**Kick-off: remote control dancing toy robot**

Our toy buyers want a humanoid robot that a child of three or older drives by infrared. It should glide, turn, shuffle its feet and dance to its own music and lights. We plan 200,000 a year. We are a plastics moulder, and this will be built on our own lines.

What it must do:
- Glide at 60 mm/s or more on hard floors and tabletops.
- Show a real step: at least 20 mm between the feet, with both soles flat on the floor.
- Hold its arms in whatever pose they are given.
- Play at least two minutes of songs and speech, and light its face and chest.
- Obey our existing 38 kHz handset, pointed at its front.

Limits:
- Packed size: 260 mm high, 210 mm wide and 110 mm deep, with the feet level.
- Mass: 500 g at most, with cells.
- Supply: 4.5 V from AA cells (IEC R6, up to 14.5 x 50.5 mm). They may be reached only with a tool, and no fastener may come loose.

Handling it must survive:
- the EN 71-1 pull of 90 N for ten seconds on the head, an arm or a leg
- 20 N on a foot, upward at the toe or sideways
- a leg forced forward or back with 1.6 N m at the hip

Our own limits matter too. Our presses take no moulding longer than 150 mm. The assembly line has screwdrivers, cement, soldering irons and hand presses, but nobody who sets gears or spacing by gauge, so every piece must find its own place.

The factory cost should stay under 8 US dollars, without cells and handset. At that price each extra motor has to earn its place.

---

The step decides the layout. The robot must glide and also shuffle, with both soles flat, for 8 dollars. The obvious answer is a motor in each foot for travel and one in each hip for the stride. That is four motors, four drivers and two more gear trains. I look for a way to get the stride out of the two foot motors.

**A stride without hip motors**

If the legs swing freely at the hips and I drive one foot at a time, that foot runs ahead of the other and the robot steps. A foot fixed to a swinging leg would tilt with it. At 10 degrees, over the 55 mm between its front and rear wheels, one end would lift by 55 x sin 10 = 9.6 mm. So each leg becomes a parallelogram. The leg cover is the front bar and a link 12 mm behind it is the rear bar, both 76 mm between pivots, and the sole stays level. At 10 degrees each way a foot moves 76 x sin 10 = 13.2 mm, which puts up to 26 mm between the feet.

Free legs could also both swing the same way and let the torso sink back. A rocker in the pelvis joins levers on the two links, so one leg goes back as the other goes forward. If a child forces both legs the same way, the acetal links bend until the hip stops take over.

The three cells weigh about 70 g and have to go somewhere. A foot has only about 9 mm free on either side of its motor, too little for a 14.5 mm cell, so they stand side by side in the back, with their axes 11.6 mm behind the hips. The drive axles must stand further back than that. I put them 28.6 mm behind the ankle, so even the forward foot's axle is 28.6 - 13.2 = 15.4 mm behind the hips. A skid at the heel, 1.6 mm off the floor, catches a backward tip.

**52:1 in a foot 34 mm high**

I choose a flat 130 motor. The controller pulses it to about 3.5 V, where I expect 0.48 mN m at 3,700 rpm and 2.35 mN m stalled. On 20 mm wheels I want about 70 rpm, so the ratio is near 52.

Laid across the foot, the motor measures 35 mm from its rear boss to its shaft end. The inside is 38 mm wide at that height, which leaves too little for a cradle and gears. The motor therefore lies along the sole, and a 9:32 crown stage turns the drive through a right angle. The foot stays about 88 mm long, inside the depth limit.

Two larger gears would save a stage. But the one on the axle, with 34 teeth of module 0.5, needs a case of 10.65 mm radius, and the axle is only 10 mm up. Three equal stages of 9:22 keep the last case to 7.65 mm radius, 2.35 mm off the floor. The ratio is 32/9 x (22/9)³ = 51.9.

At 60% efficiency the axle gets 0.48 x 51.9 x 0.6 = 15 mN m, or 1.5 N at the tread. The whole robot weighs about 4 N, and if a tenth of that is rolling drag it needs 0.4 N, so each foot has force to spare. Stalled, the axle sees 73 mN m, which is 13 N at the last mesh. Over a 2.3 mm face that is about 34 MPa in the axle gear. With the robot's weight shared between the feet, the tyres slip first: 73 / 10 = 7.3 N at the tread, on 2 N of weight. A jammed wheel cannot slip, so the third gear's nylon pinion has still to be worked out.

The crown and axle gears are acetal. The motor pinion and the two compound gears are nylon, so most meshes pair unlike plastics. The mesh between the two compound gears is nylon on nylon and relies on grease. An acetal case holds the centres, so nobody sets a mesh. Wheels, rollers and pinion have blind bores and are pressed on until the shaft meets the floor, so nobody gauges those either.

**Hips that get twisted**

A sideways push of 20 N at the floor acts 104 mm below the hip and puts 2.1 N m into its pin. In a 4 mm pin that is 2,080 / 6.28 = 331 MPa. A 3 mm pin would see 785 MPa. I use 4 mm pins of 23MnB4 bolt steel, to be hardened to class 8.8, which yields at 640 MPa. The link shaft is the same steel, because 20 N up at the toe, 41 mm ahead of the ankle, pulls on the link with 20 x 41.2 / 12 = 69 N, or 69 x 21.8 / 6.28 = 240 MPa in the shaft.

The pins run in an acetal carrier trapped between the torso halves. A 90 N pull on one leg acts 32 mm out, while the pelvis's side walls hold the carrier 16.7 mm out. The near wall therefore takes 90 x (32 + 16.7) / 33.4 = 131 N. I thicken it inward to 3.7 mm in the front half: 131 / (4.2 x 3.7) = 8.4 MPa.

The swing stop costs no extra piece. The thigh's upper screw tube reaches into a notch in the pelvis, 10.6 mm below the hip. There 1.6 N m becomes 151 N. On the 1.6 mm rear wall that is about 13 MPa, well under the 40 MPa or so at which ABS yields.

**Shells that close over everything**

At this volume all shells are injection moulded in ABS, with 1.6 mm walls and 1 degree of draft. Head, torso and arms part front from back. The torso's seam runs through the hip, shoulder and neck axes, so legs, arms and head are laid in and the chest closes over them. Legs and feet part left from right, across their pivots. The longest moulding is an arm half of about 118 mm.

The neck is square, so it cannot turn, and its flange overlaps the torso by 1.9 mm all round. On those 126 mm² a 90 N pull gives 0.7 MPa. Each arm has a round peg with a 15 mm flange behind a 12.2 mm hole. A 90 N pull along the peg gives 90 / 60 = 1.5 MPa. An O-ring on the peg, squeezed about 0.25 mm, holds the pose. An arm of about 25 g with its weight 60 mm out needs 15 mN m.

Lenses are polycarbonate: blue for visor, chest and crown, and a black grade that passes infrared for the belt, where the receiver looks forward.

The current is at most 2 x 0.53 A for stalled motors and 0.3 A for the speaker, 1.4 A with the lamps. A 1.5 A slide switch covers it. One board sits ahead of the cell bay with its plugs facing the chest. Four wires go up the hollow neck. Two go down each leg, with slack at hip and ankle and two posts to keep them off the link. Motors, speaker, receiver, switch, plain pins, clips and screws are bought.

Assembly starts with the gear cases. The feet close over them, and the legs close over the feet. Both legs then slide into the carrier, each held by a clip, and the rocker drops over the levers. That set goes into the torso's back with the arms and head, and four screws close the chest. The same four open it for repair. The battery door's screw has a waist, so it stays in the door.

**Against the memo**

- Speed: met by calculation, 71 rpm x 63 mm = 75 mm/s against 60.
- Turning: the hips run to their stops, then the driven foot swings the robot round; whether its tyres can drag the rollers sideways has to be worked out and tested.
- Step: the legs allow 26 mm between level feet; whether driving one foot at a time reaches 20 mm on every floor is to be tested. Play of 0.1 mm in each pivot, over a base of only 12 mm, lets a lifted sole rock by about 2 degrees. That is the price of a link that hides behind the thigh; the buyers have yet to agree, or the pivots need closer holes.
- Arm poses: to be tested; I expect 30 mN m or more from the ring.
- Sound and light: met on paper, with a 170 s voice chip, which is not drawn, and lamps in visor and chest.
- Handset: a 38 kHz receiver faces forward; range to be tested.
- Size: met, 235 x 187 x about 88 mm with the feet level, inside 260 x 210 x 110.
- Mass: met on estimate. My budget is 375 g, and a sum over the pieces comes nearer 417 g, both under 500 g.
- Supply and door: met, three AA cells behind a screwed door with a captive screw; a 50.5 mm cell leaves its spring 3.4 mm.
- 90 N pulls, 20 N on a foot and 1.6 N m at the hip: the sums above leave margin, but bending in the neck's and pegs' flanges and a pull across an arm or the neck are not among them; to be worked out, then tested on moulded parts. A pull across a leg at the ankle would bend the hip pin, with 90 x 76 / 6.28 = 1,089 MPa; the test laboratory must say whether it counts, and if so the pin must grow to 5 mm, for 90 x 76 / 12.3 = 556 MPa.
- Moulding length: met, 118 of 150 mm. Assembly without gauges: met for gears, axles and pivots, and for the cell springs and the receiver too. On flat contacts and in a plain window these two would have to be centred by eye. So each spring, 3.8 mm wide inside, stands round a 3.6 mm dimple pressed into its contact, and the 5 mm receiver sits between two stops 5.2 mm apart in the belt window. The same plates also meet plus poles, so the dimples are only 0.3 mm high; the ribs that hold off a reversed cell there stand about 1 mm over the plate.
- 200,000 a year: served by moulded and cold-headed parts; line rate to be tested.
- Cost: not costed; parts, press time and labour must be added up against the 8 dollars before release. Two motors in place of four, passive legs, hand-posed arms and a screw tube as hip stop all serve it.

Other weak spots are still open. There are no encoders, so dance moves are timed and will drift as the cells run down, unless the controller corrects for their voltage. The wheel wells are open to hair and dust. With all the axle's play taken up, I expect only about 0.4 mm between tyre and foot. The hair may be a child's, and on a 4.8 mm wheel hub the stalled 73 mN m pulls with 73 / 2.4 = 30 N. The controller therefore senses each motor's current, by a resistor under its bridge, and cuts the motor off well below stall, once the current stays above what driving needs; the limit has to be found by tests with hair in the wheels.

design.py (build123d, millimetres) builds the pieces and their assembly, and ends with product, the parts list, where each made piece names the folder of its shop programs. Its other words: bodies: what moves as one, the first standing still; joins: how the copies of a body hold; joints: a tree, each at 0 in the pose drawn; holds_by: the pair that keeps a setting, or hand, or load; stops: copies that meet at the end of a range; loops: pins that close a linkage; couples: gears, screws, belts and cables; rolls: how it runs on the floor; cables: drawn only; order: each copy with the way it comes from, and how far; show: about six seconds of the product at work; along: threaded on before the wire is fixed; yearly: how many are made in a year; spec: the ratings, loads, sizes and flows of such a product; drives: what moves each axis. Part 1 of 3:

FILE: design.py
"""Infrared dancing toy robot: moulded shells, a gear motor in each foot, passive parallelogram legs."""

import math
from bisect import bisect
from functools import cache
from itertools import accumulate

from build123d import *


CUT, KEEP = Mode.SUBTRACT, Mode.INTERSECT
S = "smooth"  # an outline runs through this point without a corner
FAR = 45  # higher than any shell

# Mouldings
WALL, RIB, LENS_WALL, DRAFT = 1.6, 1.2, 1.2, 1.0
GROOVE_W, GROOVE_DEPTH, GROOVE_DRAFT = 0.35, 0.3, 0.8
SCREW_D, SCREW_L, CASE_SCREW_L, PILOT_D, BOSS_D = 2.3, 8, 14, 1.9, 4.6  # thread-forming screws
# A hole is KNURL_FIT under its pin's shank. A knurl's crests stand 0.2 over the shank, clear each bore that they pass, and are not drawn
KNURL_FIT = 0.03
PLAY, PIVOT_PLAY = 0.2, 0.1  # beside and between mouldings, and of a pivot in its hole
WELL_D, WELL_FLOOR, TUBE_D, SPIGOT, LEAD_IN, BORE_LAND = 4.8, 2.6, 7.4, 1.0, 0.3, 2.8

# Axes
LEG_X, FOOT_X = 32, 36.5
ANKLE_Z, LINK_L, LINK_Y = 28, 76, 12  # the parallelogram
SWING, STRIDE = 10, 4  # the hips' range each way, and the step that it stands in, left foot back
HIP_Z = ANKLE_Z + LINK_L * math.cos(math.radians(STRIDE))
SHOULDER, SHOULDER_TILT = (35.3, 167), 7
ARM_SET = {1: 4, -1: 2}  # how far back the left and the right arm hang

# Head: rows are (z, half width, height from the seam, fullness, keel), outlines (x, z); the front half first, then the back
SKULL = (
    [(179, 14, 20, 0.62, 0.45), (184, 18, 24.5, 0.64, 0.45), (191, 20.3, 27.6, 0.68, 0.5), (202, 21, 29.4, 0.68, 0.5), (212, 21, 29.4, 0.68, 0.5),
        (217, 20, 26, 0.66, 0.5), (221, 17.5, 22, 0.62, 0.4)],
    [(179, 14, 9, 0.7, 0), (184, 18, 16.5, 0.75, 0), (191, 20.3, 19.8, 0.78, 0), (202, 21, 22.5, 0.8, 0), (212, 21, 22.7, 0.8, 0),
        (217, 20, 21, 0.75, 0), (221, 17.5, 19, 0.7, 0)],
)
NECK_Z, NECK_W, NECK_H, NECK_WALL = 181, 7.5, 7, 2.2  # the head's underside; half the width and depth of its square neck, and its wall
JAW = [(0, NECK_Z), (11, NECK_Z), (17, 185.6), (25, 192.6), (25, 224), (0, 224)]
HELMET = (
    [(205, 22.4, 32.6, 0.68, 0.5), (212, 23.2, 32.8, 0.68, 0.5), (217.5, 24.4, 29.6, 0.6, 0.45), (223, 20.5, 25, 0.55, 0.35),
        (228, 15, 18.5, 0.55, 0.2), (231, 9, 10, 0.55, 0.1)],
    [(205, 22.4, 23.6, 0.87, 0), (212, 23.2, 24.6, 0.85, 0), (217.5, 24.4, 27.6, 0.62, 0.2), (220.5, 22.7, 29.4, 0.55, 0.3),
        (223, 20.5, 25, 0.55, 0.2), (228, 15, 16, 0.55, 0.1), (231, 9, 8, 0.55, 0)],
)
HELMET_SCALLOP = [(22, 211.7), (25.1, 220), (25.1, 236), (0, 236)]  # a facet that arches over the ear
HELMET_EDGE = ([(0, 206.4), (16, 210.6), *HELMET_SCALLOP], [(0, 215.4), (6, 214.4, S), (13, 212, S), (18.5, 211), *HELMET_SCALLOP])
CREST = (
    [(205, 26, 34.8, 0.6, 0.4), (212, 26, 34.8, 0.6, 0.4), (218, 25.8, 31.6, 0.58, 0.33), (224, 22, 27, 0.58, 0.22), (229, 16.5, 21, 0.58, 0.1),
        (232.5, 10.8, 14, 0.58, 0.05), (234.3, 5, 7, 0.55, 0)],
    [(217, 25.8, 30.6, 0.58, 0.2), (221.5, 24, 30.8, 0.58, 0.2), (224, 22, 26, 0.62, 0.1), (229, 16.5, 18.5, 0.62, 0), (232.5, 10.8, 12, 0.6, 0),
        (234.3, 5, 6, 0.55, 0)],
)
CREST_EDGE = ([(0, 206), (7, 207.6), (10.2, 220, S), (14.8, 229), (14.8, 238), (0, 238)],
    [(0, 220.8), (5, 220.2, S), (10, 219.2), (14.8, 229), (14.8, 238), (0, 238)])
CREST_FIELD = ([(0, 218), (4.7, 219.6), (9.8, 230.6), (9.8, 238), (0, 238)], [(0, 224.4), (7.4, 224.2), (9.8, 230.6), (9.8, 238), (0, 238)])
CHIN = [(0, (28.4, 181.3), (32, 187.6), (29, 193.2)), (7, (24.6, 183), (28.2, 189.6), (25.2, 195.2)), (13, (19, 185.2), (23, 192), (20.6, 197.6))]
VISOR, VISOR_SEAT = [(0, 192.4), (10.3, 195.4), (13.8, 201.4), (15.7, 202.8), (16.2, 211.2), (7.4, 209.8), (0, 207)], 10
LENS_DOT, LENS_DOT_PITCH, LENS_DOT_H = 2.4, 3.2, 0.3  # inside visor and chest lens, to spread the light
CROWN, CROWN_FLOOR = ([(9.9, 0), (9.6, 6, S), (8, 14), (0, 18.6)], [(9.9, 0), (9.7, 6, S), (8.6, 11.4), (0, 12.4)]), 228.4  # (x, height) in plan
CROWN_FLANGE = (11.2, 6)  # half its width and depth; the head's halves trap it
CROWN_DOME = [(-20, 10, 1.2), (-15, 12.4, 3.5), (-9, 13.4, 5.3), (-1, 14, 6.4), (7, 13.6, 5.2), (13.6, 11.6, 2.4)]
# The back of the head, with the speaker behind its grille
NAPE_STRIP = [(0, 184.6), (2.6, 184.6), (3.4, 216.6), (0, 216.6)]
NAPE_LINES = [[(10.8, 207.4), (15.4, 207.4), (18.4, 209.2)], [(5.4, 200.5), (15.4, 200.5), (19, 203.6)]]
GRILLE, GRILLE_HOLE, GRILLE_RINGS = (0, 203), 2, [(0, 1), (5, 8), (10, 12)]
SPEAKER_D, SPEAKER_SEAT = 27, 15.4
# Ears
EAR_Z, EAR_D, EAR_SEAT, EAR_TOP = 201.5, 14.4, 24.4, 28.4
EAR_POD = [(15, 0), (15.1, 13.2), (22, 12.8), (24.8, 11.2, S), (26.3, 7.8), (26.6, 0)]
HEAD_SCREWS = [(18.2, 217), (-18.2, 217)]  # from behind
VISOR_LAMP = (0, 201)

# Torso
TRUNK = (
    [(100, 30, 19.5, 0.6), (114, 30.6, 20.4, 0.6), (122.5, 30.2, 21.2, 0.6), (126.5, 27.5, 21.8, 0.66), (131, 27, 22.4, 0.68), (136, 28, 23, 0.72),
        (140, 30.4, 23.7, 0.74), (147, 34.2, 24.6, 0.74), (154, 36.2, 25, 0.7), (166, 35, 24.2, 0.69), (176, 33.7, 20.8, 0.68),
        (183, 32.4, 13.6, 0.72), (185.6, 30.8, 8.8, 0.78), (186.8, 28.6, 5, 0.8)],
    [(100, 30, 22, 0.62), (114, 30.6, 22.4, 0.62), (122.5, 30.2, 22, 0.66), (126.5, 27.5, 21.6, 0.76), (131, 27, 21.6, 0.78), (136, 28, 22, 0.78),
        (140, 30.4, 22.4, 0.78), (147, 34.2, 23, 0.76), (154, 36.2, 23.2, 0.74), (166, 35, 23.4, 0.76), (176, 33.7, 22.2, 0.76),
        (183, 32.4, 16, 0.78), (185.6, 30.8, 9.8, 0.78), (186.8, 28.6, 5, 0.8)],
)
TRUNK_EDGE = [(0, 102), (10.5, 102), (17.5, 109), (33.5, 115.8), (41, 116), (41, 193), (26, 193), (22.5, 188.6), (17.1, 185.4), (11.1, NECK_Z - 0.1),
    (0, NECK_Z - 0.1)]
PELVIS_W = 18.5
PELVIS = ([(86.4, 8, 9, 0.7), (88, 15, 13.5, 0.72), (91.5, 18.2, 16.6, 0.76), (99, PELVIS_W, 18.2, 0.78), (114, PELVIS_W, 17, 0.8)],
    [(86.4, 8, 11, 0.7), (88, 15, 16, 0.75), (91.5, 18.2, 19.6, 0.84), (99, PELVIS_W, 21, 0.92), (114, PELVIS_W, 19.6, 0.92)])
BELT = ([(7, 99), (36, 113), (36, 126.6), (22, 119.4, S), (7, 114.6)], [(6, 99), (36, 113), (36, 126.6), (22, 119.6), (6, 119.6)])
RIB_BAND = ([(21.2, 142.8), (29, 139.8, S), (38, 137.6), (38, 145.2), (30, 145.6, S), (23.8, 146.8)],
    [(20, 141.4), (30, 139, S), (38, 137.6), (38, 145.2), (30, 146, S), (20, 147.2)])
BIB = [(0, 135), (11, 137.6, S), (20, 147, S), (25.6, 161, S), (29.6, 177, S), (30.6, 192), (20, 192), (16, 182, S), (12, 175, S), (5.8, 169.4),
    (4.2, 171.6), (0, 171.6)]
YOKE = [(10, 168), (26, 168), (29, 178, S), (30.6, 192), (22, 192), (18, 182, S)]
BREASTPLATE = [(0, 137.6), (10.5, 140, S), (18, 148.5, S), (21.4, 160, S), (23, 175), (15.5, 176.4), (7.4, 168), (0, 167.6)]
CHEST_LENS, CHEST_SEAT = [(0, 144), (8, 145.2, S), (13.8, 150.6, S), (16.2, 160, S), (17.4, 169), (15, 171), (8.4, 166.2, S), (0, 164.6, S)], 18.4
GORGET = [(0, 177.4), (9.4, 181), (9.4, 184), (0, 184)]
BELLY_PLATE = [(0, 120), (6.9, 120), (6.9, 126.6), (10.8, 128), (10.8, 133.2), (7, 138), (0, 138)]
BELLY_LINES = [[(13, 137.4), (20, 135.2, S), (31, 136.8)], [(11.4, 134.2), (19, 131.6, S), (30, 132.2)]]
WAIST_LINES, NAVEL, NAVEL_D = [[(22, 131.2), (30, 132.2)], [(22, 126), (31, 127.4)]], (0, 130.3), 1.6
CODPIECE = (
    [(84.8, 12, 11, 0.7), (86, 15, 16.5, 0.7), (90, 16.6, 21.4, 0.68), (97, 16.8, 23.8, 0.66), (106, 16.8, 24.6, 0.7), (116, 16.8, 24.6, 0.7),
        (125, 16.8, 23.6, 0.74)],
    [(84.8, 12, 12, 0.7), (86, 15, 18, 0.7), (90, 16.6, 23, 0.7), (97, 16.8, 26, 0.74), (106, 16.8, 26.6, 0.78), (116, 16.8, 25.8, 0.8),
        (125, 16.8, 25, 0.8)],
)
CODPIECE_EDGE = ([(0, 82), (6, 82), (11.2, 102.6), (12.6, 115.6), (9.4, 123.2), (0, 123.2)],
    [(0, 82), (5.6, 82), (9.8, 100.6), (11.4, 120.4), (0, 120.4)])
BUCKLE = ([(0, 92.6), (6.6, 96), (10, 106), (11, 115.4), (7.6, 121.6), (0, 121.6)],
    [(0, 95.2), (5, 98), (7.6, 107), (7.2, 113.6), (4.8, 116.8), (0, 116.8)])
BELT_WINDOW, WINDOW_SEAT = [(0, 96.6), (4.2, 99), (6.2, 105, S), (6.2, 112), (4, 115.4), (0, 115.4)], 18.6
WINDOW_DOME = [(93, 11, 23.6, 0.75), (100, 11.4, 26.7, 0.75), (107, 11.4, 27.6, 0.75), (113, 11.4, 27.3, 0.75), (119, 11, 25.6, 0.75)]
RECEIVER_Z = 107.5
# On the back: screws, and two pads with the switch and a spare socket hole
TORSO_SCREWS = [(30.8, 151), (-30.8, 151), (28, 120.4), (-28, 120.4)]
BACK_PAD, BACK_PAD_H = [(24.4, 160.4), (32.4, 160.4), (32.4, 171), (29.6, 174), (24.4, 174)], 19.9
SWITCH_AT, SWITCH_BODY, SWITCH_TRAVEL, SWITCH_LEVER = (-28.4, 167), (3.8, 8.6, 3.6), 2, (1.5, 4)
KNOB, KNOB_EAR = (3.5, 4, 5), 0.8  # the ear lies under the wall and keeps the knob in
SWITCH_H = BACK_PAD_H - WALL - KNOB_EAR - 0.3
SWITCH_POST, SWITCH_POST_D = (-26, 165.2), 2.6  # stands on the chest, and keeps the switch in its seat
SOCKET_HOLE, SOCKET_HOLE_D = (28.4, 166), 4.2
PEG_D, PEG_L, PEG_FLANGE_D, PEG_GROOVE_D, PEG_BORE = 12, 4.5, 15, 9.7, 5  # the shoulder's journal
PEG_FLANGE_T, PEG_RIBS = 2.2, (4.4, 16)  # the ribs that tie it to the armour: off the axis, and long
O_RING, O_RING_AT = (9.5, 1.5), -2.4
BOARD, BOARD_Z, BOARD_H, BOARD_SCREWS, BOARD_POSTS = (42, 30, 1.6), 143, 4.4, [(16.5, 132), (-16.5, 132)], [(19.6, 155), (-19.6, 155)]  # ahead of the bay

# In the back, the bay for three AA cells (IEC R6, 14.5 x 50.5 at most) and its door
CELL_D, CELL_L, CELL_PITCH, CELL_H = 14.3, 50.3, 15, 11.6
BAY_W, BAY_Z0, BAY_Z1, BAY_FLOOR, BAY_LEDGE, BAY_WALL = 22.5, 119, 174, 4.2, 16.8, 1.4
CONTACT_T, CONTACT_H, CONTACT_SLOT, CONTACT_TAIL = 0.4, 11.6, 1.0, (2.4, 2.4)  # the tail: its width, and the length that is bent under the floor
CONTACT_FLAT_TAIL = BAY_WALL - CONTACT_T + 0.75 * math.pi * CONTACT_T + CONTACT_TAIL[1]
CONTACT_PILOT = (0, 2.6), 1.5
CELLS = [(CELL_PITCH, 1), (0, -1), (-CELL_PITCH, 1)]  # each cell's x, and the way that its plus pole points in z
# A rib on each side of a plus pole stands through the contact, and holds off the flat end of a reversed cell
POLE_RIB_X, POLE_RIB_PROUD, POLE_RIB_TOP = 3.7, 1.45, 12.8
POLE_SIGN, POLE_SIGN_FROM_END = (4.4, 1), 8  # plus and minus, sunk in the bay's floor
SPRING_D, SPRING_WIRE, SPRING_FREE = 4.6, 0.4, 9
CONTACT_DIMPLE = (3.6, 0.3)  # across and high: centres a spring, and stays well below the poles' ribs
SPRING_L = BAY_Z1 - BAY_Z0 - 2 * CONTACT_T - CONTACT_DIMPLE[1] - CELL_L
DOOR_W, DOOR_Z0, DOOR_Z1, DOOR_GAP = 23.4, 117.8, 176, 0.25
DOOR = [(114, 31, 25.6, 0.66), (124, 31.5, 24.6, 0.7), (145, 33, 24, 0.72), (166, 34, 24, 0.72), (179, 34, 22.2, 0.74)]
DOOR_RECESS = [(0, 103, S), (3.6, 104.4, S), (5.2, 108), (5.2, 119), (0, 119)]  # for the tab, and for a fingertip under it
DOOR_TAB, DOOR_TAB_H, DOOR_SCREW_Z = [(0, 108.8, S), (3.6, 110.2, S), (5.2, 113.8), (5.2, 119), (0, 119)], (23.2, 24.8), 113.8
# The door's screw cuts its way through the tab once; from then on its waist turns free there and its thread keeps it in the door
DOOR_SCREW, DOOR_SCREW_WAIST, DOOR_HOLE = (2, 5), (1.4, 2.9), 1.7
DOOR_LUGS, DOOR_LUG_W, DOOR_LUG_L, DOOR_RIBS = (-11, 11), 5, 1.8, (128, 169)  # the ribs keep the cells down
DOOR_SHIELD = ([(0, 132), (10.4, 132.6), (14, 156), (21.4, 168.6), (19, 173), (0, 173)],
    [(0, 137), (6.8, 137), (9.2, 159), (9.6, 163), (8, 165.4), (0, 165.4)])
DOOR_LINES = [[(6.3, 119.6), (6.3, 122.6), (8.9, 123.8), (9.4, 128.4), (6.8, 130.8)], [(14.6, 135), (16, 144), (13.8, 150)],
    [(11, 130.6), (21, 131)], [(11, 124.6), (21, 125)]]
DOOR_BADGE = [(0, 151.6), (4, 153), (7, 157), (7, 161.6), (4.6, 164), (0, 164)]

# Left arm, hanging: a row is (place, edge, edge, height in front, height behind, fullness); its seam is flat
PAULDRON = [(30, 149.6, 182.4, 14.4, 14.4, 0.62), (40, 148, 186.6, 17.2, 17.6, 0.62), (48, 149, 188.4, 19, 19.2, 0.6),
    (56, 151, 187.6, 18.2, 18.8, 0.58), (62.6, 154, 183.6, 15.2, 16.4, 0.58), (67.8, 157, 177, 10.2, 11.6, 0.57),
    (70.4, 159.6, 170.6, 5.2, 5.8, 0.55), (71, 162, 167, 2, 2, 0.55)]
PAULDRON_EDGE = [(37.5, 149.4), (44.8, 147), (46.4, 157, S), (50.4, 165.4, S), (55.5, 168.8), (61, 164.6, S), (67, 162.6, S), (75, 162.8), (75, 192),
    (32.3, 192)]
PAULDRON_BAND = [(31, 173.6), (45.6, 173.2), (47.2, 171.2), (56, 175), (61.6, 181.4, S), (66.6, 189), (58.4, 193), (55, 185, S), (51.2, 179.8),
    (45, 177.6), (31, 177.6)]
PAULDRON_RIM = [(43, 145), (48, 143), (78, 158), (78, 168), (67, 167.4, S), (60, 169.6, S), (55, 172.6), (47.6, 168.6, S), (42.6, 158, S),
    (39.6, 152)]
PAULDRON_RECESS, PAULDRON_RIVET = [(32, 171.6), (40.4, 171.6), (41.4, 168.6), (36, 159.6), (32, 159.6)], (43.2, 171)
UPPER_ARM = [(129, 52.6, 69, 4.6, 14), (141, 50.6, 67.5, 5.4, 15), (149, 47.8, 65.6, 7.8, 14.8), (156, 43.8, 65, 10.2, 14.2),
    (163, 42, 65.6, 12.6, 13.8), (174, 43, 63, 12, 12)]
FOREARM = [(97, 53, 89.4, 14, 20), (109, 49.6, 90.2, 16, 20.8), (118, 48.4, 88.2, 15, 21.2), (127, 48, 83.4, 12, 21.2), (136, 48.6, 77.6, 8.4, 20.2),
    (144, 51.2, 73, 6.4, 18), (151.8, 54.4, 68.8, 4.4, 15.2)]
FOREARM_EDGE = ([(46, 98.6), (94, 108.8), (94, 156), (65.2, 156), (67.4, 142.4), (59, 137.8, S), (46, 137.6)],
    [(46, 98.6), (94, 108.8), (94, 156), (46, 156)])
FOREARM_BAND = [(73, 108), (83, 110), (83.2, 123, S), (88, 133.6), (79, 144), (75.4, 135), (77, 126.8, S), (76, 122), (70.6, 121.2), (69.8, 113.4)]
FOREARM_LINES = [[(69.4, 122.4), (65.2, 128.6)], [(57, 105), (55.4, 118, S), (53.6, 127.8)]]  # the second on the front only
ELBOW_CUP = [(49.8, 139.6), (52.4, 132, S), (59.4, 129, S), (66, 132.6, S), (68.8, 143.6), (59, 141)]
WRIST, WRIST_TILT = (70.8, 105.6), 12
CUFF = [(-4.6, -19.6, 19.8, 16.2, 22.2, 0.6), (0, -20.6, 20.8, 17, 23, 0.6), (4.6, -21.6, 21.8, 17.8, 23.8, 0.6)]
FINGERS = [(70.4, 75, 80.5, 5, 7, 0.6), (71.8, 73.4, 85, 9, 12, 0.62), (76, 73.8, 90, 11.8, 15.2, 0.66), (82, 76.4, 93.2, 13.2, 16.6, 0.7),
    (88, 75.6, 93.4, 13.4, 16.8, 0.7), (94, 71, 91.8, 13.4, 16.4, 0.68), (102, 67.4, 88, 13, 15.6, 0.66), (110, 66.6, 85.6, 12, 15, 0.64)]
THUMB = [(77.4, 65.4, 69, 6, 1.8, 0.6), (79, 62.4, 70.2, 9.6, 2.4, 0.65), (84, 58.8, 69.6, 11.4, 3, 0.7), (89, 57.6, 70.6, 11.6, 5, 0.7),
    (94, 58.2, 76.8, 11.2, 9.4, 0.65), (99, 59.2, 79.8, 11, 13, 0.6), (106, 60, 79.8, 11, 13.6, 0.6)]
KNUCKLE_BAND = [(87, 89.6), (97, 90), (96, 96.4), (87.4, 95.2), (86, 92.4)]
FINGER_LINES, THUMB_LINE = [[(75, 82.6), (84, 82.4, S), (95, 80.4)], [(73, 101), (78.6, 95, S), (82, 88.6)]], [(57, 85), (71.4, 86)]
ARM_SCREWS = [(41.6, 180.4), (57.4, 147.4), (68.4, 104.6)]  # from behind

# Left leg, upright: y from the hip, z from the floor, heights from its seam outward, then inward
LEG = [(9, -21.4, 32, 28, 22.2, 0.62), (24, -21.2, 31.6, 27.7, 22, 0.62), (36, -20, 30.6, 25.8, 20.8, 0.62), (48, -17, 27.4, 21.6, 18.8, 0.58),
    (60, -13, 22.4, 15.4, 16.2, 0.6), (69, -11, 17.8, 10.2, 12.8, 0.68), (78, -11.6, 18, 9.4, 12.4, 0.72), (89, -13.8, 19, 10, 12.5, 0.74),
    (100, -15, 19.4, 10, 12.6, 0.76), (106.4, -13.2, 16.6, 8.2, 11.6, 0.7), (109.6, -8.6, 11.5, 5, 7.4, 0.66), (110.8, -4, 6, 1.8, 2.6, 0.6)]
HEM = ([(-27, 39), (-13, 29.9, S), (1.6, 13.4), (10.4, 13.4), (15.6, 23), (23, 34, S), (36, 46), (36, 116), (-27, 116)],
    [(-27, 39), (-13, 29.9, S), (-3.6, 20.4), (1.6, 12.6), (9.6, 12.6), (14.8, 22), (23, 34, S), (36, 46), (36, 116), (-27, 116)])
SHIN_STRIP = ([(-1.4, 10), (13, 10), (16, 24), (15.4, 36), (11.4, 50, S), (7.4, 73), (-1.6, 73), (-2.2, 50, S), (-4.4, 36), (-4.6, 22)],
    [(-2, 9), (13, 9), (14.6, 22), (14, 36), (5, 34.4, S), (-3.6, 36), (-4, 22)])
# The upper shin is a step thicker; its lower edge arches over the plates in front and behind
SHIN_TOP = [(28, 60.6), (28, 66), (17, 66.6, S), (11, 69.6, S), (7, 73), (-7, 73), (-9, 65), (-20, 65), (-20, 56)]
UPPER_SHIN = ([(-14.4, 55.2), (-11, 51.5, S), (-8, 46.4, S), (-3, 37), (13.4, 38), (18.5, 51, S), (20.9, 57.4, S), (22.8, 59.8), *SHIN_TOP],
    [(-14, 55), (-9.3, 50, S), (-3, 44.8, S), (4, 42.3, S), (12.4, 45.5, S), (17.8, 52, S), (22.6, 59.6), *SHIN_TOP])
HEM_BANDS = [[(-24, 31), (-3, 13), (-3, 33.6), (-10, 36.4, S), (-24, 43)], [(14, 15), (34, 38), (34, 53), (23, 46, S), (14, 35)]]
SHIN_DOTS = [((3.4, 65.2), 5), ((4.2, 56.4), 6.2), ((5, 46), 7.6)]
VENT_Y, VENT_Z, VENT_PITCH, VENT_SLOTS = (0.4, 11.2), 20.4, 3.1, 5
KNEE, KNEE_D, KNEE_H, KNEE_TEETH = (2.8, 76.4), 12, (11.2, 15.8), 10
KNEE_PLATE = [(-20, 62), (-9.6, 62.6), (-5.6, 66.4), (-4.4, 76.6), (-6.8, 80), (-20, 80.6)]
KNEE_BAND, KNEE_LINE = [(10, 74), (24, 74.6), (24, 87.4), (16, 86.4, S), (10, 81.6)], [(12, 80), (24, 81)]
KNEE_GEM, SHIN_PLATE, CALF_PLATE = [(0, 51.2), (3, 51.7), (5, 62.6), (3.7, 69.2), (0, 69.5)], [(0, 26), (10.6, 26), (9.2, 46.6), (0, 47.3)], [(0, 30),
    (11, 30), (9.6, 56.6), (0, 57.6)]  # (x, z)
THIGH_PANEL = [(-13.2, 91), (-6.4, 91), (-6.4, 103.4), (-8, 106), (-12, 106), (-13.7, 100, S)]
THIGH_LINE = ([(-17, 87.4), (-4.4, 88), (-4.4, 98), (-2, 100), (5.4, 100), (7.6, 91), (22, 91)], [(-17, 87.4), (7, 88)])
THIGH_WINDOW = [(4.8, 90.4), (26, 90.4), (26, 115), (4.8, 115)]  # behind the thigh, for the link
STOP_R, STOP_H = 10.6, 15.8  # under the hip, the thigh screw's tube reaches into a notch of the pelvis and stops the swing
LEG_SCREWS = [(-13, 41.4), (24.6, 46), (0, ANKLE_Z + LINK_L - STOP_R)]  # the last two
WIRE_POSTS = [(0, 64), (5, 64)]  # keep the motor's wires off the link
HIP_PIN_D, HIP_PIN_L, HIP_NECK_D, HIP_HEAD = 4, 29.6, 4.6, (6.4, 2)  # its neck is pressed into the leg, its journal runs in the carrier
HIP_BOSS = 12.8  # from the seam; the neck is as long
CLIP_GROOVE, CLIP_D, CLIP_T = (3.2, 0.65), 7, 0.6  # DIN 6799, size 3.2
ANKLE_PIN, ANKLE_PIN_X, ANKLE_PAD = (3, 46), 11.6, 18

# Left foot: y from the ankle, z from the floor, half width from its seam
SOLE_Z, FOOT_TOP = 2.8, 34
FOOT = [(SOLE_Z, -41.2, 46.4, 21.8, 0.88), (7, -41, 46.8, 21.7, 0.88), (14, -38.4, 45.8, 20.6, 0.85), (21, -33.8, 43.4, 18.2, 0.8),
    (26, -27, 39.8, 15.8, 0.74), (30, -17, 32.4, 13.6, 0.74), (FOOT_TOP, -7, 24, 12.4, 0.82)]
TOE_CAP = [(-46, -2), (-2, -2), (-2, 5.2), (-14, 6), (-19, 10), (-22, 16.4), (-46, 17)]
FOOT_LINES = [[(-15.6, 10.6), (-2, 10.6), (1, 14), (24, 14), (27, 11.6), (34, 17, S), (48, 18)], [(-13, 15), (-3.6, 15), (-1, 18.4)],
    [(26, 16.6), (32, 23, S), (44, 24.6)], [(24, 20.4), (29, 26.8, S), (40, 28.4)]]
TOE_LINES = [[(-43, 7), (-20, 6.6)], [(-43, 12), (-22, 11.6)]]
HEEL_FLAT, HEEL_NUB = [(45, 0), (46.8, 14), (52, 14), (52, 0)], ((26.5, 6), 4.4, 23.2)
HEEL_RIM, HEEL_SKID = [(26.5, -2), (52, -2), (52, 6.4), (26.5, 6.4)], (41, 44.4, 1.6, 2)  # the skid: from, to, underside, half width
FOOT_SCREWS = [(-36, 8.4), (39, 20)]
LINK_X, LINK_W, LINK_HUB_D, LINK_EYE_D = (26.2, 30.2), 4.8, 8, 6.4  # the blade's two faces from the robot's middle
LINK_PIN, LINK_PIN_END, LINK_BOSS_D = (3, 12), 14.4, 5.6  # an ISO 2338 pin, carried on both sides of the eye; its inner end from the seam

# Hip carrier and rocker
CARRIER_TUBE_D, CARRIER_END, CARRIER_HUB, CARRIER_T = 8.4, 19, 8, 9
CARRIER_WINDOW, CARRIER_TONGUE = (5, -4.2, 7), (10, 3, 21.2)  # for the clips: half width, front, back; and width, thickness, end
CARRIER_RIB, NUT_STOP = 2.4, (17, 19.2, 12)  # the finger behind the door's nut: front, back, top
LINK_SHAFT, LINK_BARREL = (4, 60), (5, 12.8)  # the barrel is knurled, and is pressed up to a step in the carrier
LEVER_X, LEVER_L, LEVER_BALL, LEVER_ROOT, LEVER_NECK = 10.6, 10.5, 4, (4.2, 6), 3
ROCKER_T, ROCKER_W, ROCKER_POST, ROCKER_HUB = 2.6, 8.6, 5, (-2.6, 2)  # the hub's two ends from the middle of the bar
BULKHEAD = (10.4, 11.4)  # in x: on each side it carries the carrier's tube when a leg is forced outward
HIP_SEAT_X = 14.8  # the pelvis's side wall is thickened inward to here, where it carries that tube when a leg is pulled

# Foot drive, in the foot's frame: a 9:32 crown stage and three of 9:22, so that the last gear stays well inside the wheels
MODULE, PINION_TEETH, CROWN_TEETH, SPUR_TEETH, PINION_SHIFT, BACKLASH = 0.5, 9, 32, 22, 0.35, 0.06
RATIO = CROWN_TEETH / PINION_TEETH * (SPUR_TEETH / PINION_TEETH) ** 3
SPUR_CENTRES, SHAFT_D, ADDENDUM, PINION_ADDENDUM, GEAR_GAP = 7.92, 2, 1.1, 1.25, 0.3
WHEEL_D, WHEEL_RIM_D, WHEEL_X, TYRE_EDGE, TYRE_RING, TYRE_STRETCH = 20, 16, (10, 14.6), 0.5, 0.5, 0.4
TYRE_W, TYRE_GAP = 3.8, 0.9  # rim and tyre are narrower than the hub, and run this far from the heel's wall and its screw's tube
ROLLER_D, ROLLER_X, ROLLER_Y, ROLLER_JOURNAL = 10, (12, 15.4), -26.5, (2.4, 2.6)
ROLLER_BOSS_D, ROLLER_FACE = 4.8, ROLLER_X[1] + 0.3  # a roller's bearing, which stands out under the sole, and its face from the seam
HUB_FLOOR = 0.8  # pinion, wheels and rollers have blind bores, and are pressed on until the shaft meets this floor
MOTOR_Y, MOTOR_Z, MOTOR_CAN, MOTOR_SHAFT_L = 0.2, 13.8, (20.1, 15.1, 25), 7.5  # a 130 motor: across, over the flats, long
MOTOR_BOSSES = (6.15, 1.6), (10, 2.3)  # across and long, at the shaft and at the back
CROWN_AT, AXLE_AT, THIRD_BEARING = (12.2, MOTOR_Z), (28.6, WHEEL_D / 2), 122  # the angle from the axle to the third gear
CROWN_R, CROWN_X, CROWN_PAD = (7.8, 9), (-4.75, -4.05, -3.05, -1.95, 4.7), 4.1  # hub, back, roots, tips, end of its pinion; the lid's pad behind the mesh
COMPOUND_FACE, COMPOUND_L, SECOND_X, THIRD_X = 2, 4.9, 4.7, 2.3  # second and third gear are alike; where the flat back of each lies
AXLE_GEAR_X, PINION_Y = (-0.1, -2.4, -3.9), (2.4, MOTOR_SHAFT_L + HUB_FLOOR)
AXLE_JOURNAL, AXLE_SEAT, AXLE_COLLAR = 2.5, 3, (4.6, 0.8)
CASE_WALL, CASE_ROOM, CASE_BOSS, END_FLOAT = 1.3, 4.8, 9.6, 0.1
CASE_SCREWS, CASE_PEG, CASE_SPIGOT = [(4.2, 5.3), (30.6, 22.8)], ((-11, MOTOR_Z), 4, 14), 4.7
STUB_HEAD, STUB_TIP, CROWN_SHAFT_L, THIRD_SHAFT_L = (3.2, 0.7), (1.6, 3.8), 16, 12

# Main board, seen from the front: each plug's middle and its number of pins, and the two lamps
PLUGS = {"battery": ((-9, 11.4), 2), "head": ((9.4, 11.4), 4), "left motor": ((8.6, -11.4), 2), "receiver": ((0, -11.4), 3),
    "right motor": ((-8.6, -11.4), 2)}
VOLTS, BOARD_CORNER, WIRE_D, WIRE_BEND = 4.5, 1.5, 0.8, 3.7
PLUG_PITCH, PLUG_H, LAMP_PITCH = 2, 8, 2.54  # JST PH
CHEST_LAMP, GLOW_LAMP = (0, 11.2), (17.8, 3.8)


# ---------------------------------------------------------------- drawing tools


def tan(degrees):
    return math.tan(math.radians(degrees))


def sin(degrees):
    return math.sin(math.radians(degrees))


def cos(degrees):
    return math.cos(math.radians(degrees))


def flip(points):
    return [(-p[0], *p[1:]) for p in points]


def both(points):
    """An outline made whole from its right half."""
    return [*points, *flip([p for p in reversed(points) if p[0]])]


def pair(points):
    return [points, flip(points)]


def rect(u0, u1, v0, v1):
    return [(u0, v0), (u1, v0), (u1, v1), (u0, v1)]


def ring_of(centre, radius, count, start=0):
    return [(centre[0] + radius * cos(start + 360 * k / count), centre[1] + radius * sin(start + 360 * k / count)) for k in range(count)]


def shifted(points, by, closed=True):
    """The points moved to the right of their own line, with mitred corners."""
    moved = []
    for k, p in enumerate(points):
        sides = [(points[k - 1], p)] * (closed or k > 0) + [(p, points[(k + 1) % len(points)])] * (closed or k < len(points) - 1)
        normals = [((b[1] - a[1]) / math.dist(a[:2], b[:2]), (a[0] - b[0]) / math.dist(a[:2], b[:2])) for a, b in sides]
        (au, av), (bu, bv) = normals[0], normals[-1]
        reach = by / max(1 + au * bu + av * bv, 0.3)
        moved.append((p[0] + (au + bu) * reach, p[1] + (av + bv) * reach, *p[2:]))
    return moved


def grown(outline, by):
    area = sum(a[0] * b[1] - a[1] * b[0] for a, b in zip(outline, [*outline[1:], outline[0]]))
    return shifted(outline, math.copysign(1, area) * by)


def strip(line, width=GROOVE_W):
    """The outline of a band along a line."""
    return shifted(line, width / 2, False) + shifted(line, -width / 2, False)[::-1]


def fine(outline, step=5):
    """The same outline with smooth points along its long straight edges, so that these can follow a curved face."""
    out = []
    for a, b in zip(outline, [*outline[1:], outline[0]]):
        parts = 1 if S in a or S in b else math.ceil(math.dist(a, b) / step)
        out += [a, *((a[0] + (b[0] - a[0]) * k / parts, a[1] + (b[1] - a[1]) * k / parts, S) for k in range(1, parts))]
    return out


def contour(outline, spots):
    """Straight edges from corner to corner, and splines through the smooth points."""
    count = len(outline)
    corners = [k for k, p in enumerate(outline) if S not in p]
    edges = []
    for a, b in zip(corners, [*corners[1:], corners[0] + count]):
        run = [k % count for k in range(a, b + 1)]
        steps = [0, *accumulate(math.dist(outline[i][:2], outline[j][:2]) for i, j in zip(run, run[1:]))]
        points = [spots[k] for k in run]
        edges.append(Edge.make_line(*points) if len(run) == 2 else Edge.make_spline(points, parameters=steps))
    return Wire(edges)


class MouldSide:
    """One side of a parting plane: u and v lie in the plane, h is the height along the pull."""

    def __init__(self, plane, sign):
        self.plane, self.sign, self.pull = plane, sign, plane.z_dir * sign

    def at(self, u, v, h):
        return self.plane.origin + self.plane.x_dir * u + self.plane.y_dir * v + self.pull * h

    def level(self, outline, h, grow=0.0):
        return contour(outline, [self.at(p[0], p[1], h) for p in grown(outline, grow)])

    def prism(self, outline, start=0.0, end=FAR, grow=0.0, draft=DRAFT):
        """The outline at start, narrowing by the draft on its way to end."""
        return Solid.make_loft([self.level(outline, start, grow), self.level(outline, end, grow - tan(draft) * abs(end - start))], ruled=True)

    def pocket(self, outline, start, end=FAR, grow=0.0, draft=DRAFT):
        """The outline at start, widening by the draft on its way to end."""
        return self.prism(outline, start, end, grow, -draft)

    def post(self, at, d, start, end=FAR, draft=DRAFT):
        """Round, d across at start, widening by the draft on its way to end."""
        foot = Plane(self.at(*at, start), x_dir=self.plane.y_dir, z_dir=self.pull * math.copysign(1, end - start))
        length = abs(end - start)
        return Solid.make_cone(d / 2, d / 2 + tan(draft) * length, length, foot) if draft else Solid.make_cylinder(d / 2, length, foot)

    def bore(self, at, d, mouth, end, draft=0):
        """A hole from its mouth, where it has a lead-in, to end. If it has draft, a land at its end keeps the size d."""
        r, way = d / 2, math.copysign(1, end - mouth)
        inside, land = mouth + way * LEAD_IN, end - way * BORE_LAND
        wide = r + tan(draft) * abs(land - inside)
        profile = [(0, mouth), (wide + LEAD_IN, mouth), (wide, inside), *([(r, land)] if draft else []), (r, end), (0, end)]
        return Solid.revolve(Face(Wire.make_polygon([self.at(at[0], at[1] + out, h) for out, h in profile])), 360, Axis(self.at(*at, 0), self.pull))

    def mound(self, base, start, top, height):
        """Facets from the outline base at start to the outline top, whose height may change with v."""
        return Solid.make_loft([self.level(base, start), contour(top, [self.at(*p[:2], height(p[1])) for p in top])], ruled=True)

    def lathe(self, profile, origin, way):
        """Half a body of revolution whose axis lies in the parting: (along, radius) from end to end."""
        start, along = self.at(*origin, 0), (self.at(*way, 0) - self.plane.origin).normalized()
        face = Face(contour(profile, [start + along * p[0] + along.cross(self.pull) * -p[1] for p in profile]))
        return Solid.revolve(face, 180, Axis(start, along))


def spaced(rows, count):
    """Rows at even steps, on curves that pass through the given ones and never overshoot them."""
    steps = [math.hypot(b[0] - a[0], max(abs(q - p) for p, q in zip(a[1:4], b[1:4]))) for a, b in zip(rows, rows[1:])]
    rates = [[(q - p) / h for p, q in zip(a, b)] for a, b, h in zip(rows, rows[1:], steps)]
    slopes = [rates[0], *([2 * p * q / (p + q) if p * q > 0 else 0 for p, q in zip(a, b)] for a, b in zip(rates, rates[1:])), rates[-1]]
    marks, out = [0, *accumulate(steps)], []
    for i in range(count):
        s = marks[-1] * i / (count - 1)
        k = min(bisect(marks, s), len(steps)) - 1
        t, h = (s - marks[k]) / steps[k], steps[k]
        out.append([(1 + 2 * t) * (1 - t) ** 2 * a + t * (1 - t) ** 2 * h * p + t * t * (3 - 2 * t) * b + t * t * (t - 1) * h * q
            for a, b, p, q in zip(rows[k], rows[k + 1], slopes[k], slopes[k + 1])])
    return out


class Form:
    """A smooth half body on one side of a parting plane. A row is (v, u0, u1, h, full, keel): the place along it, its two edges,
    its height, how full its arch is (0.55 an ellipse, 0.9 nearly square) and how steeply it falls from a ridge. Outlines are drawn on face."""

    LEAN = tan(1.5)

    def __init__(self, side, rows, sections=18, face=None):
        self.side, self.sections, self.face = side, sections, face or side
        self.rows = spaced([(*r, *(0.6, 0)[len(r) - 4:]) for r in rows], 160)
        self.places = [r[0] for r in self.rows]

    def row(self, v):
        k = min(max(bisect(self.places, v), 1), len(self.rows) - 1)
        a, b = self.rows[k - 1], self.rows[k]
        t = min(max((v - a[0]) / (b[0] - a[0]), 0), 1)
        return [p + (q - p) * t for p, q in zip(a, b)]

    def offset(self, by):
        """The rows of the surface that lies so far outside this one, as a ball would roll it."""
        first, last, out = self.places[0], self.places[-1], []
        for r in self.rows[::3]:
            v = first - by + (r[0] - first) * (last - first + 2 * by) / (last - first)
            near = [(self.row(v + by * sin(a)), by * cos(a)) for a in range(-90, 91, 15) if first - 1e-6 <= v + by * sin(a) <= last + 1e-6]
            most, least = (max, min) if by > 0 else (min, max)
            u0, u1, h = least(n[1] - d for n, d in near), most(n[2] + d for n, d in near), most(n[3] + d * math.hypot(1, n[5]) for n, d in near)
            if u1 - u0 > 1.6 and h > 0.8:
                out.append((v, u0, u1, h, *self.row(v)[4:]))
        return out

    @staticmethod
    def arch(row, edge):
        """The four poles (u, h) of the curve from one edge up to the ridge."""
        _, u0, u1, h, full, keel = row
        mid = (u0 + u1) / 2
        half, reach = row[edge] - mid, full / (1 + keel)
        inward = min(tan(2) * full * h, 0.5 * (1 - reach) * abs(half))
        return [(mid + half, 0), (mid + half - math.copysign(inward, half), full * h / (1 + keel / 2)),
            (mid + reach * half, h - min(keel * reach * abs(half), 0.3 * h)), (mid, h)]

    @cache
    def solid(self, by=0.0):
        rows = spaced(self.offset(by) if by else self.rows, self.sections)
        first, last, wires = rows[0][0], rows[-1][0], []
        for row in rows:
            lean = self.LEAN * (first + last - 2 * row[0]) / (last - first)
            left, right = ([self.side.at(u, row[0] + lean * h, h) for u, h in self.arch(row, edge)] for edge in (1, 2))
            wires.append(Wire([Edge.make_bezier(*left), Edge.make_bezier(*right[::-1]), Edge.make_line(right[0], left[0])]))
        return Solid.make_loft(wires)

    def height(self, point, face=None):
        """How high the surface lies over a point, on the body's own face or on one that looks at its edge."""
        face = face or self.face
        plane, spot = self.side.plane, face.at(*point[:2], 0) - self.side.plane.origin
        u, row, way = spot.dot(plane.x_dir), self.row(spot.dot(plane.y_dir)), face.pull.dot(plane.x_dir)
        on_edge = abs(way) > 0.9
        poles = self.arch(row, 2 if (way > 0 if on_edge else 2 * u > row[1] + row[2]) else 1)
        curve = [[sum(w * p[i] for w, p in zip(((1 - t) ** 3, 3 * t * (1 - t) ** 2, 3 * t * t * (1 - t), t**3), poles)) for i in (0, 1)]
            for t in (k / 100 for k in range(101))]
        if on_edge:
            return way * min(curve, key=lambda p: abs(p[1] - abs(point[0])))[0]
        return min(curve, key=lambda p: abs(p[0] - u))[1]

    def cut_to(self, outline, by=0.0, grow=None):
        """The body, or the one that lies so far outside it, within an outline."""
        return (self.solid(by) & self.face.prism(outline, grow=min(by, 0) if grow is None else grow)).solids()

    def plates(self, outlines, rise, bevel=0.8, face=None):
        """Raised fields whose edges slope in by bevel."""
        side, out = face or self.face, []
        for outline in map(fine, outlines):
            foot, top = grown(outline, 0.3 * bevel), grown(outline, -1.3 * bevel)
            heights = [(self.height(p, side), self.height(q, side)) for p, q in zip(foot, top)]
            low = contour(outline, [side.at(*p[:2], min(h) - 0.7) for p, h in zip(foot, heights)])
            high = contour(outline, [side.at(*p[:2], max(h) + 1.5 * rise + 0.3) for p, h in zip(top, heights)])
            mask = Solid.make_loft([side.level(outline, -5, 0.3 * bevel + 0.6), low, high, side.level(outline, FAR, -1.3 * bevel - 0.7)], ruled=True)
            out += (self.solid(rise) & mask).solids()
        return out

    def sunk(self, outlines, depth):
        """What is taken away to sink these fields."""
        return [s for o in outlines for s in (self.face.pocket(o, -1, draft=GROOVE_DRAFT) - self.solid(-depth)).solids()]

    def grooves(self, lines, rise=0.0):
        """Lines in the body, or in a field that rises so far from it."""
        return self.sunk([strip(line) for line in lines], GROOVE_DEPTH - rise)

    def framed(self, outline):
        """A groove all round a field."""
        return self.sunk([outline], GROOVE_DEPTH)[0].cut(self.face.prism(outline, -1, grow=-GROOVE_W, draft=GROOVE_DRAFT)).solids()


def centred(rows):
    """Rows (v, half width, h, ...) of a body that lies evenly about u = 0."""
    return [(r[0], -r[1], *r[1:]) for r in rows]


def of_side(rows, k):
    """Rows (v, u0, u1, height of one side, height of the other, ...) for side k."""
    return [(*r[:3], r[3 + k], *r[5:]) for r in rows]


FRONT, BACK = MouldSide(Plane.XZ, 1), MouldSide(Plane.XZ, -1)
OUTER, INNER = MouldSide(Plane.YZ, 1), MouldSide(Plane.YZ, -1)
UP, DOWN = MouldSide(Plane.XY, 1), MouldSide(Plane.XY, -1)


def screw_wells(side, places):
    """Taken from the skin of the half that the screws go through."""
    return [side.post(at, WELL_D, WELL_FLOOR) for at in places]


def screw_tubes(side, places):
    """Left standing in that half's room."""
    return [side.post(at, TUBE_D, -1) for at in places]

def screw_holes(side, places):
    """The clearance hole, and the socket for the other half's spigot."""
    return [side.post(at, SCREW_D + 0.3, 0, WELL_FLOOR + 0.5, 0).fuse(side.post(at, BOSS_D + 0.2, SPIGOT, 0, 3)) for at in places]


def spigots(side, places):
    return [side.post(at, BOSS_D - 0.1, -SPIGOT, 0.3, 2) for at in places]


def bosses(side, places, start=-1):
    return [side.post(at, BOSS_D, start) for at in places]


def pilots(form, places, start=-SPIGOT, tip=SCREW_L - WELL_FLOOR):
    """Cored down to the level of the wall, and past the screw's tip."""
    return [form.face.post(at, PILOT_D, start, max(min(map(form.height, ring_of(at, 1.4, 6))) - WALL, tip + 0.5), -0.6) for at in places]


def collar(outline, seat):
    """The wall round a window, on whose rim the lens's flange is cemented."""
    return FRONT.pocket(outline, seat, grow=RIB)


def window(outline, seat):
    return FRONT.prism(outline, seat - 0.5)


def lens_skin(form, outline, seat, rise):
    with BuildPart() as skin:
        add((form.solid(rise) & FRONT.prism(outline, seat - 0.5, grow=-0.1)).solids())
        add(FRONT.prism(outline, seat - RIB, seat, grow=RIB - 0.2))
    return skin.part


def lens_room(form, outline, seat, rise):
    return form.solid(rise - LENS_WALL) & FRONT.prism(outline, seat - RIB, grow=-0.1 - LENS_WALL)


def lens_dots(form, outline, rise, clear_of=None):
    """Low round pads in rows on a lens's inner face; they keep off its rim, and off the lamp's socket."""
    field, steps = Face(FRONT.level(outline, 0)), [LENS_DOT_PITCH * k for k in range(-6, 7)]
    grid = [(x, outline[0][1] + 5 * LENS_DOT_PITCH + z) for x in steps for z in steps]
    spots = [at for at in grid if field.is_inside(FRONT.at(*at, 0)) and field.outer_wire().distance_to(FRONT.at(*at, 0)) > LENS_WALL + LENS_DOT
        and not (clear_of and math.dist(at, clear_of) < 2 * LENS_DOT_PITCH)]
    pads = Compound([FRONT.post(at, LENS_DOT, form.height(at) + rise - 2 * WALL, form.height(at) + rise + WALL) for at in spots])
    return pads.cut(form.solid(rise - LENS_WALL - LENS_DOT_H)).solids()


def shell(skin, room):
    """A moulding: its outer body, less the room that the core forms."""
    with BuildPart() as part:
        add(skin)
        add(room, mode=CUT)
    return part.part


def mirrored(piece):
    with BuildPart() as part:
        add(piece.mirror(Plane.YZ))
    return part.part


# ---------------------------------------------------------------- head


@cache
def head_forms(k):
    side = (FRONT, BACK)[k]
    return side, Form(side, centred(SKULL[k]), 12), Form(side, centred(HELMET[k])), Form(side, centred(CREST[k]))


def chin_guard(inset=0.0):
    """Facets across the jaw, from ribs (x, lower edge, ridge, upper edge), each as (height, z)."""
    ribs = []
    for x, low, ridge, top in [*flip(CHIN[:0:-1]), *CHIN]:
        x *= 1 - inset / CHIN[-1][0]
        low, ridge, top = (low[0] - inset, low[1] + inset), (ridge[0] - 1.2 * inset, ridge[1]), (top[0] - 0.6 * inset, top[1] - 1.6 * inset)
        corners = [(12, low[1] - 0.3), low, ridge, top, (12, top[1] + 0.3)]
        ribs.append(Wire.make_polygon([FRONT.at(x * (1 - 0.004 * (h - 20)), z, h) for h, z in corners]))
    return Solid.make_loft(ribs, ruled=True)


def both_ears(side, profile):
    return [side.lathe(profile, (0, EAR_Z), (way, 0)) for way in (1, -1)]


def crown_seat(k):
    """The recess for the crown lens; its floor rises from the seam by the draft."""
    side, plan = (FRONT, BACK)[k], both(CROWN[k])
    floor, top = (contour(plan, [side.at(p[0], z + tan(0.6) * p[1], p[1]) for p in plan]) for z in (CROWN_FLOOR, 238))
    return Solid.make_loft([floor, top], ruled=True)


@cache
def head_skin(k):
    side, skull, helmet, crest = head_forms(k)
    under_flange = NECK_Z - WALL - 0.4
    with BuildPart() as skin:
        add(skull.cut_to(both(JAW)))
        if side is FRONT:
            add(chin_guard())
        else:
            add(skull.grooves([line for half in NAPE_LINES for line in pair(half)]), mode=CUT)
            add(skull.plates([both(NAPE_STRIP)], 0.5, 0.4))
        add(helmet.cut_to(both(HELMET_EDGE[k])))
        add(crest.cut_to(both(CREST_EDGE[k])))
        add(crest.sunk([both(CREST_FIELD[k])], 0.5), mode=CUT)
        add(both_ears(side, EAR_POD))
        add(side.prism(rect(-NECK_W, NECK_W, under_flange - 1, NECK_Z + 1), 0, NECK_H))
        add(side.prism(rect(-NECK_W - 2, NECK_W + 2, under_flange - NECK_WALL, under_flange), 0, NECK_H + 2))
        add(spigots(side, HEAD_SCREWS) if side is FRONT else screw_wells(side, HEAD_SCREWS), mode=Mode.ADD if side is FRONT else CUT)
    return skin.part


@cache
def head_room(k):
    side, skull, helmet, crest = head_forms(k)
    ear, groove, flange = EAR_D / 2 + 0.1, EAR_SEAT - RIB - 0.2, CROWN_FLANGE[0] + PLAY
    ear_room = [(14, 0), (14.1, 11.2), (groove - 1.7, 10.8), (groove - 1.5, 6.4), (groove - 0.1, 6.4), (groove, ear + 1.4), (EAR_SEAT, ear + 1.4),
        (EAR_SEAT + 0.1, ear), (29, ear), (29.2, 0)]
    with BuildPart() as room:
        add(skull.cut_to(both(JAW), -WALL))
        add(helmet.cut_to(both(HELMET_EDGE[k]), -WALL))
        add(crest.cut_to(both(CREST_EDGE[k]), -WALL - 0.3))
        add(both_ears(side, ear_room))
        add(side.prism(rect(NECK_WALL - NECK_W, NECK_W - NECK_WALL, NECK_Z - 7, NECK_Z + 4), 0, NECK_H - NECK_WALL))
        add(side.pocket(rect(-20, 20, CROWN_FLOOR - WALL + 0.6, 240), -1), mode=CUT)
        add(crown_seat(k))
        add(side.prism(rect(-flange, flange, CROWN_FLOOR, CROWN_FLOOR + RIB + 2 * PLAY), 0, CROWN_FLANGE[1] + PLAY, draft=0.6))
        if side is FRONT:
            add(chin_guard(WALL))
            add(collar(both(VISOR), VISOR_SEAT), mode=CUT)
            add(window(both(VISOR), VISOR_SEAT))
            add(bosses(side, HEAD_SCREWS), mode=CUT)
            add(pilots(helmet, HEAD_SCREWS))
        else:
            seat = side.post(GRILLE, SPEAKER_D + 0.2 + 2 * RIB, SPEAKER_SEAT - 2).cut(side.post(GRILLE, SPEAKER_D + 0.2, SPEAKER_SEAT, 5, 1),
                side.post(GRILLE, SPEAKER_D - 2.8, 46, 5))
            add(seat, mode=CUT)
            add([side.post(at, GRILLE_HOLE, 14, 32, 0) for radius, count in GRILLE_RINGS for at in ring_of(GRILLE, radius, count)])
            add(screw_tubes(side, HEAD_SCREWS), mode=CUT)
            add(screw_holes(side, HEAD_SCREWS))
    return room.part


def make_head_front():
    return shell(head_skin(0), head_room(0))


def make_head_rear():
    return shell(head_skin(1), head_room(1))


def visor_skin():
    return lens_skin(head_forms(0)[1], both(VISOR), VISOR_SEAT, 0.4)


def visor_room():
    """Hollow, with a tube that the lamp is cemented into."""
    seat = VISOR_SEAT - RIB
    with BuildPart() as room:
        add(lens_room(head_forms(0)[1], both(VISOR), VISOR_SEAT, 0.4))
        add(lens_dots(head_forms(0)[1], both(VISOR), 0.4, VISOR_LAMP), mode=CUT)
        add(FRONT.post(VISOR_LAMP, 7.5, seat - 1), mode=CUT)  # the lamp's socket
        add(FRONT.post(VISOR_LAMP, 5.2, seat, 27, -0.6))
    return room.part


def make_visor():
    return shell(visor_skin(), visor_room())


@cache
def crown_form():
    return Form(UP, centred(CROWN_DOME), 10), both([(0, -CROWN[0][-1][1]), *((x, -h, *s) for x, h, *s in CROWN[0][-2:0:-1]), *CROWN[1]])


def crown_skin():
    dome, plan = crown_form()
    with BuildPart() as skin:
        add(dome.cut_to(plan, grow=-0.1))
        add(UP.prism(centred_rect((0, 0), *(2 * half for half in CROWN_FLANGE)), 0, RIB))
    return skin.part


def crown_room():
    dome, plan = crown_form()
    return dome.cut_to(plan, -LENS_WALL, -0.1 - LENS_WALL)[0]


def make_crown_lens():
    return shell(crown_skin(), crown_room())


def make_ear_disc():
    """A cap with a raised middle, and a flange that the head's halves trap."""
    r, top = EAR_D / 2, EAR_TOP - EAR_SEAT + RIB
    with BuildPart() as part:
        with BuildSketch(Plane.XZ):
            with BuildLine():
                Polyline((0, top - 1.5), (r - 2.4, top - 2), (r - 1.4, top - 2.6), (r - 1.3, 0), (r + 1.3, 0), (r + 1.25, RIB), (r, RIB),
                    (r - 0.05, top - 1.3), (r - 0.7, top - 0.8), (r - 1.7, top - 0.8), (r - 1.9, top - 0.45))
                TangentArc((0, top), (r - 1.9, top - 0.45), tangent=(1, 0))
                Line((0, top), (0, top - 1.5))
            make_face()
        revolve(axis=Axis.Z)
    return part.part


# ---------------------------------------------------------------- torso


@cache
def torso_forms(k):
    side = (FRONT, BACK)[k]
    return side, Form(side, centred(TRUNK[k]), 30), Form(side, centred(PELVIS[k]), 12), Form(side, centred(CODPIECE[k]), 14)


def at_shoulder(along, across=0.0):
    """A point (x, z) from the left shoulder, along its axis and up across it."""
    return SHOULDER[0] + along * cos(SHOULDER_TILT) - across * sin(SHOULDER_TILT), SHOULDER[1] + along * sin(SHOULDER_TILT) + across * cos(SHOULDER_TILT)


def on_shoulder(side, profile, way=1):
    return side.lathe(profile, (way * SHOULDER[0], SHOULDER[1]), (way * cos(SHOULDER_TILT), sin(SHOULDER_TILT)))


def centred_rect(at, w, h):
    return rect(at[0] - w / 2, at[0] + w / 2, at[1] - h / 2, at[1] + h / 2)


BAY = rect(-BAY_W, BAY_W, BAY_Z0, BAY_Z1)
DOOR_EDGE = rect(-DOOR_W, DOOR_W, DOOR_Z0, DOOR_Z1)
BAY_ENDS = [(BAY_Z0, 1), (BAY_Z1, -1)]  # each end's z, and the way into the bay; the single contact lies on that side in x


def contact_middle(cells):
    """In x, at the lower end: the single contact and the double one share the bay's width."""
    return CELL_PITCH + 0.3 if cells == 1 else -CELL_PITCH / 2 - 0.3


def bay_ribs():
    """Dividers between the cells, and the lips that hold the contacts against the end walls."""
    ribs, divide = [], CELL_PITCH / 2
    for end, way in BAY_ENDS:
        far = BAY_Z0 + BAY_Z1 - end - way * (CONTACT_SLOT + 0.1)
        line = [(way * divide, end - way), (way * divide, far)]
        ribs.append(BACK.mound(strip(line, 3.6), BAY_FLOOR - 0.5, strip(line, 1),
            lambda z: CELL_H - 2.6).cut(BACK.pocket(rect(-30, 30, *sorted((end - 2 * way, end + way * CONTACT_SLOT))), 0, draft=0.1)))
        ribs.append(BACK.prism(strip([(way * divide, end - way), (way * divide, end + way * 1.4)], 1.4), BAY_FLOOR - 0.5, BAY_LEDGE - 1, draft=0.6))
        for x, w in ((way * divide, 4), (BAY_W, 3), (-BAY_W, 3)):
            ribs.append(BACK.prism(centred_rect((x, end + way * (CONTACT_SLOT + 0.55)), w, 1.1), BAY_FLOOR - 0.5, BAY_FLOOR + 2.6, draft=0.6))
    for x, way in CELLS:
        end = BAY_Z1 if way > 0 else BAY_Z0
        ribs += [BACK.prism(centred_rect((x + off, end), RIB, 2 * POLE_RIB_PROUD), BAY_FLOOR - 0.5, POLE_RIB_TOP, draft=0.6)
            for off in (POLE_RIB_X, -POLE_RIB_X)]
    return ribs


def pole_signs():
    middle, reach, bars = (BAY_Z0 + BAY_Z1) / 2, (BAY_Z1 - BAY_Z0) / 2 - POLE_SIGN_FROM_END, []
    for x, way in CELLS:
        plus, minus = (x, middle + way * reach), (x, middle - way * reach)
        bars += [centred_rect(plus, *POLE_SIGN), centred_rect(plus, *POLE_SIGN[::-1]), centred_rect(minus, *POLE_SIGN)]
    return [BACK.pocket(bar, BAY_FLOOR - GROOVE_DEPTH, BAY_FLOOR + 0.1) for bar in bars]


def board_stands(end):
    """Two bosses and two posts that stand forward from the bay's floor."""
    return [BACK.post(at, d, -BOARD_H, end) for places, d in ((BOARD_SCREWS, BOSS_D), (BOARD_POSTS, 2.2)) for at in places]


def switch_post(end):
    return FRONT.post(SWITCH_POST, SWITCH_POST_D, SWITCH_BODY[2] + 0.1 - SWITCH_H, end, 0.6)
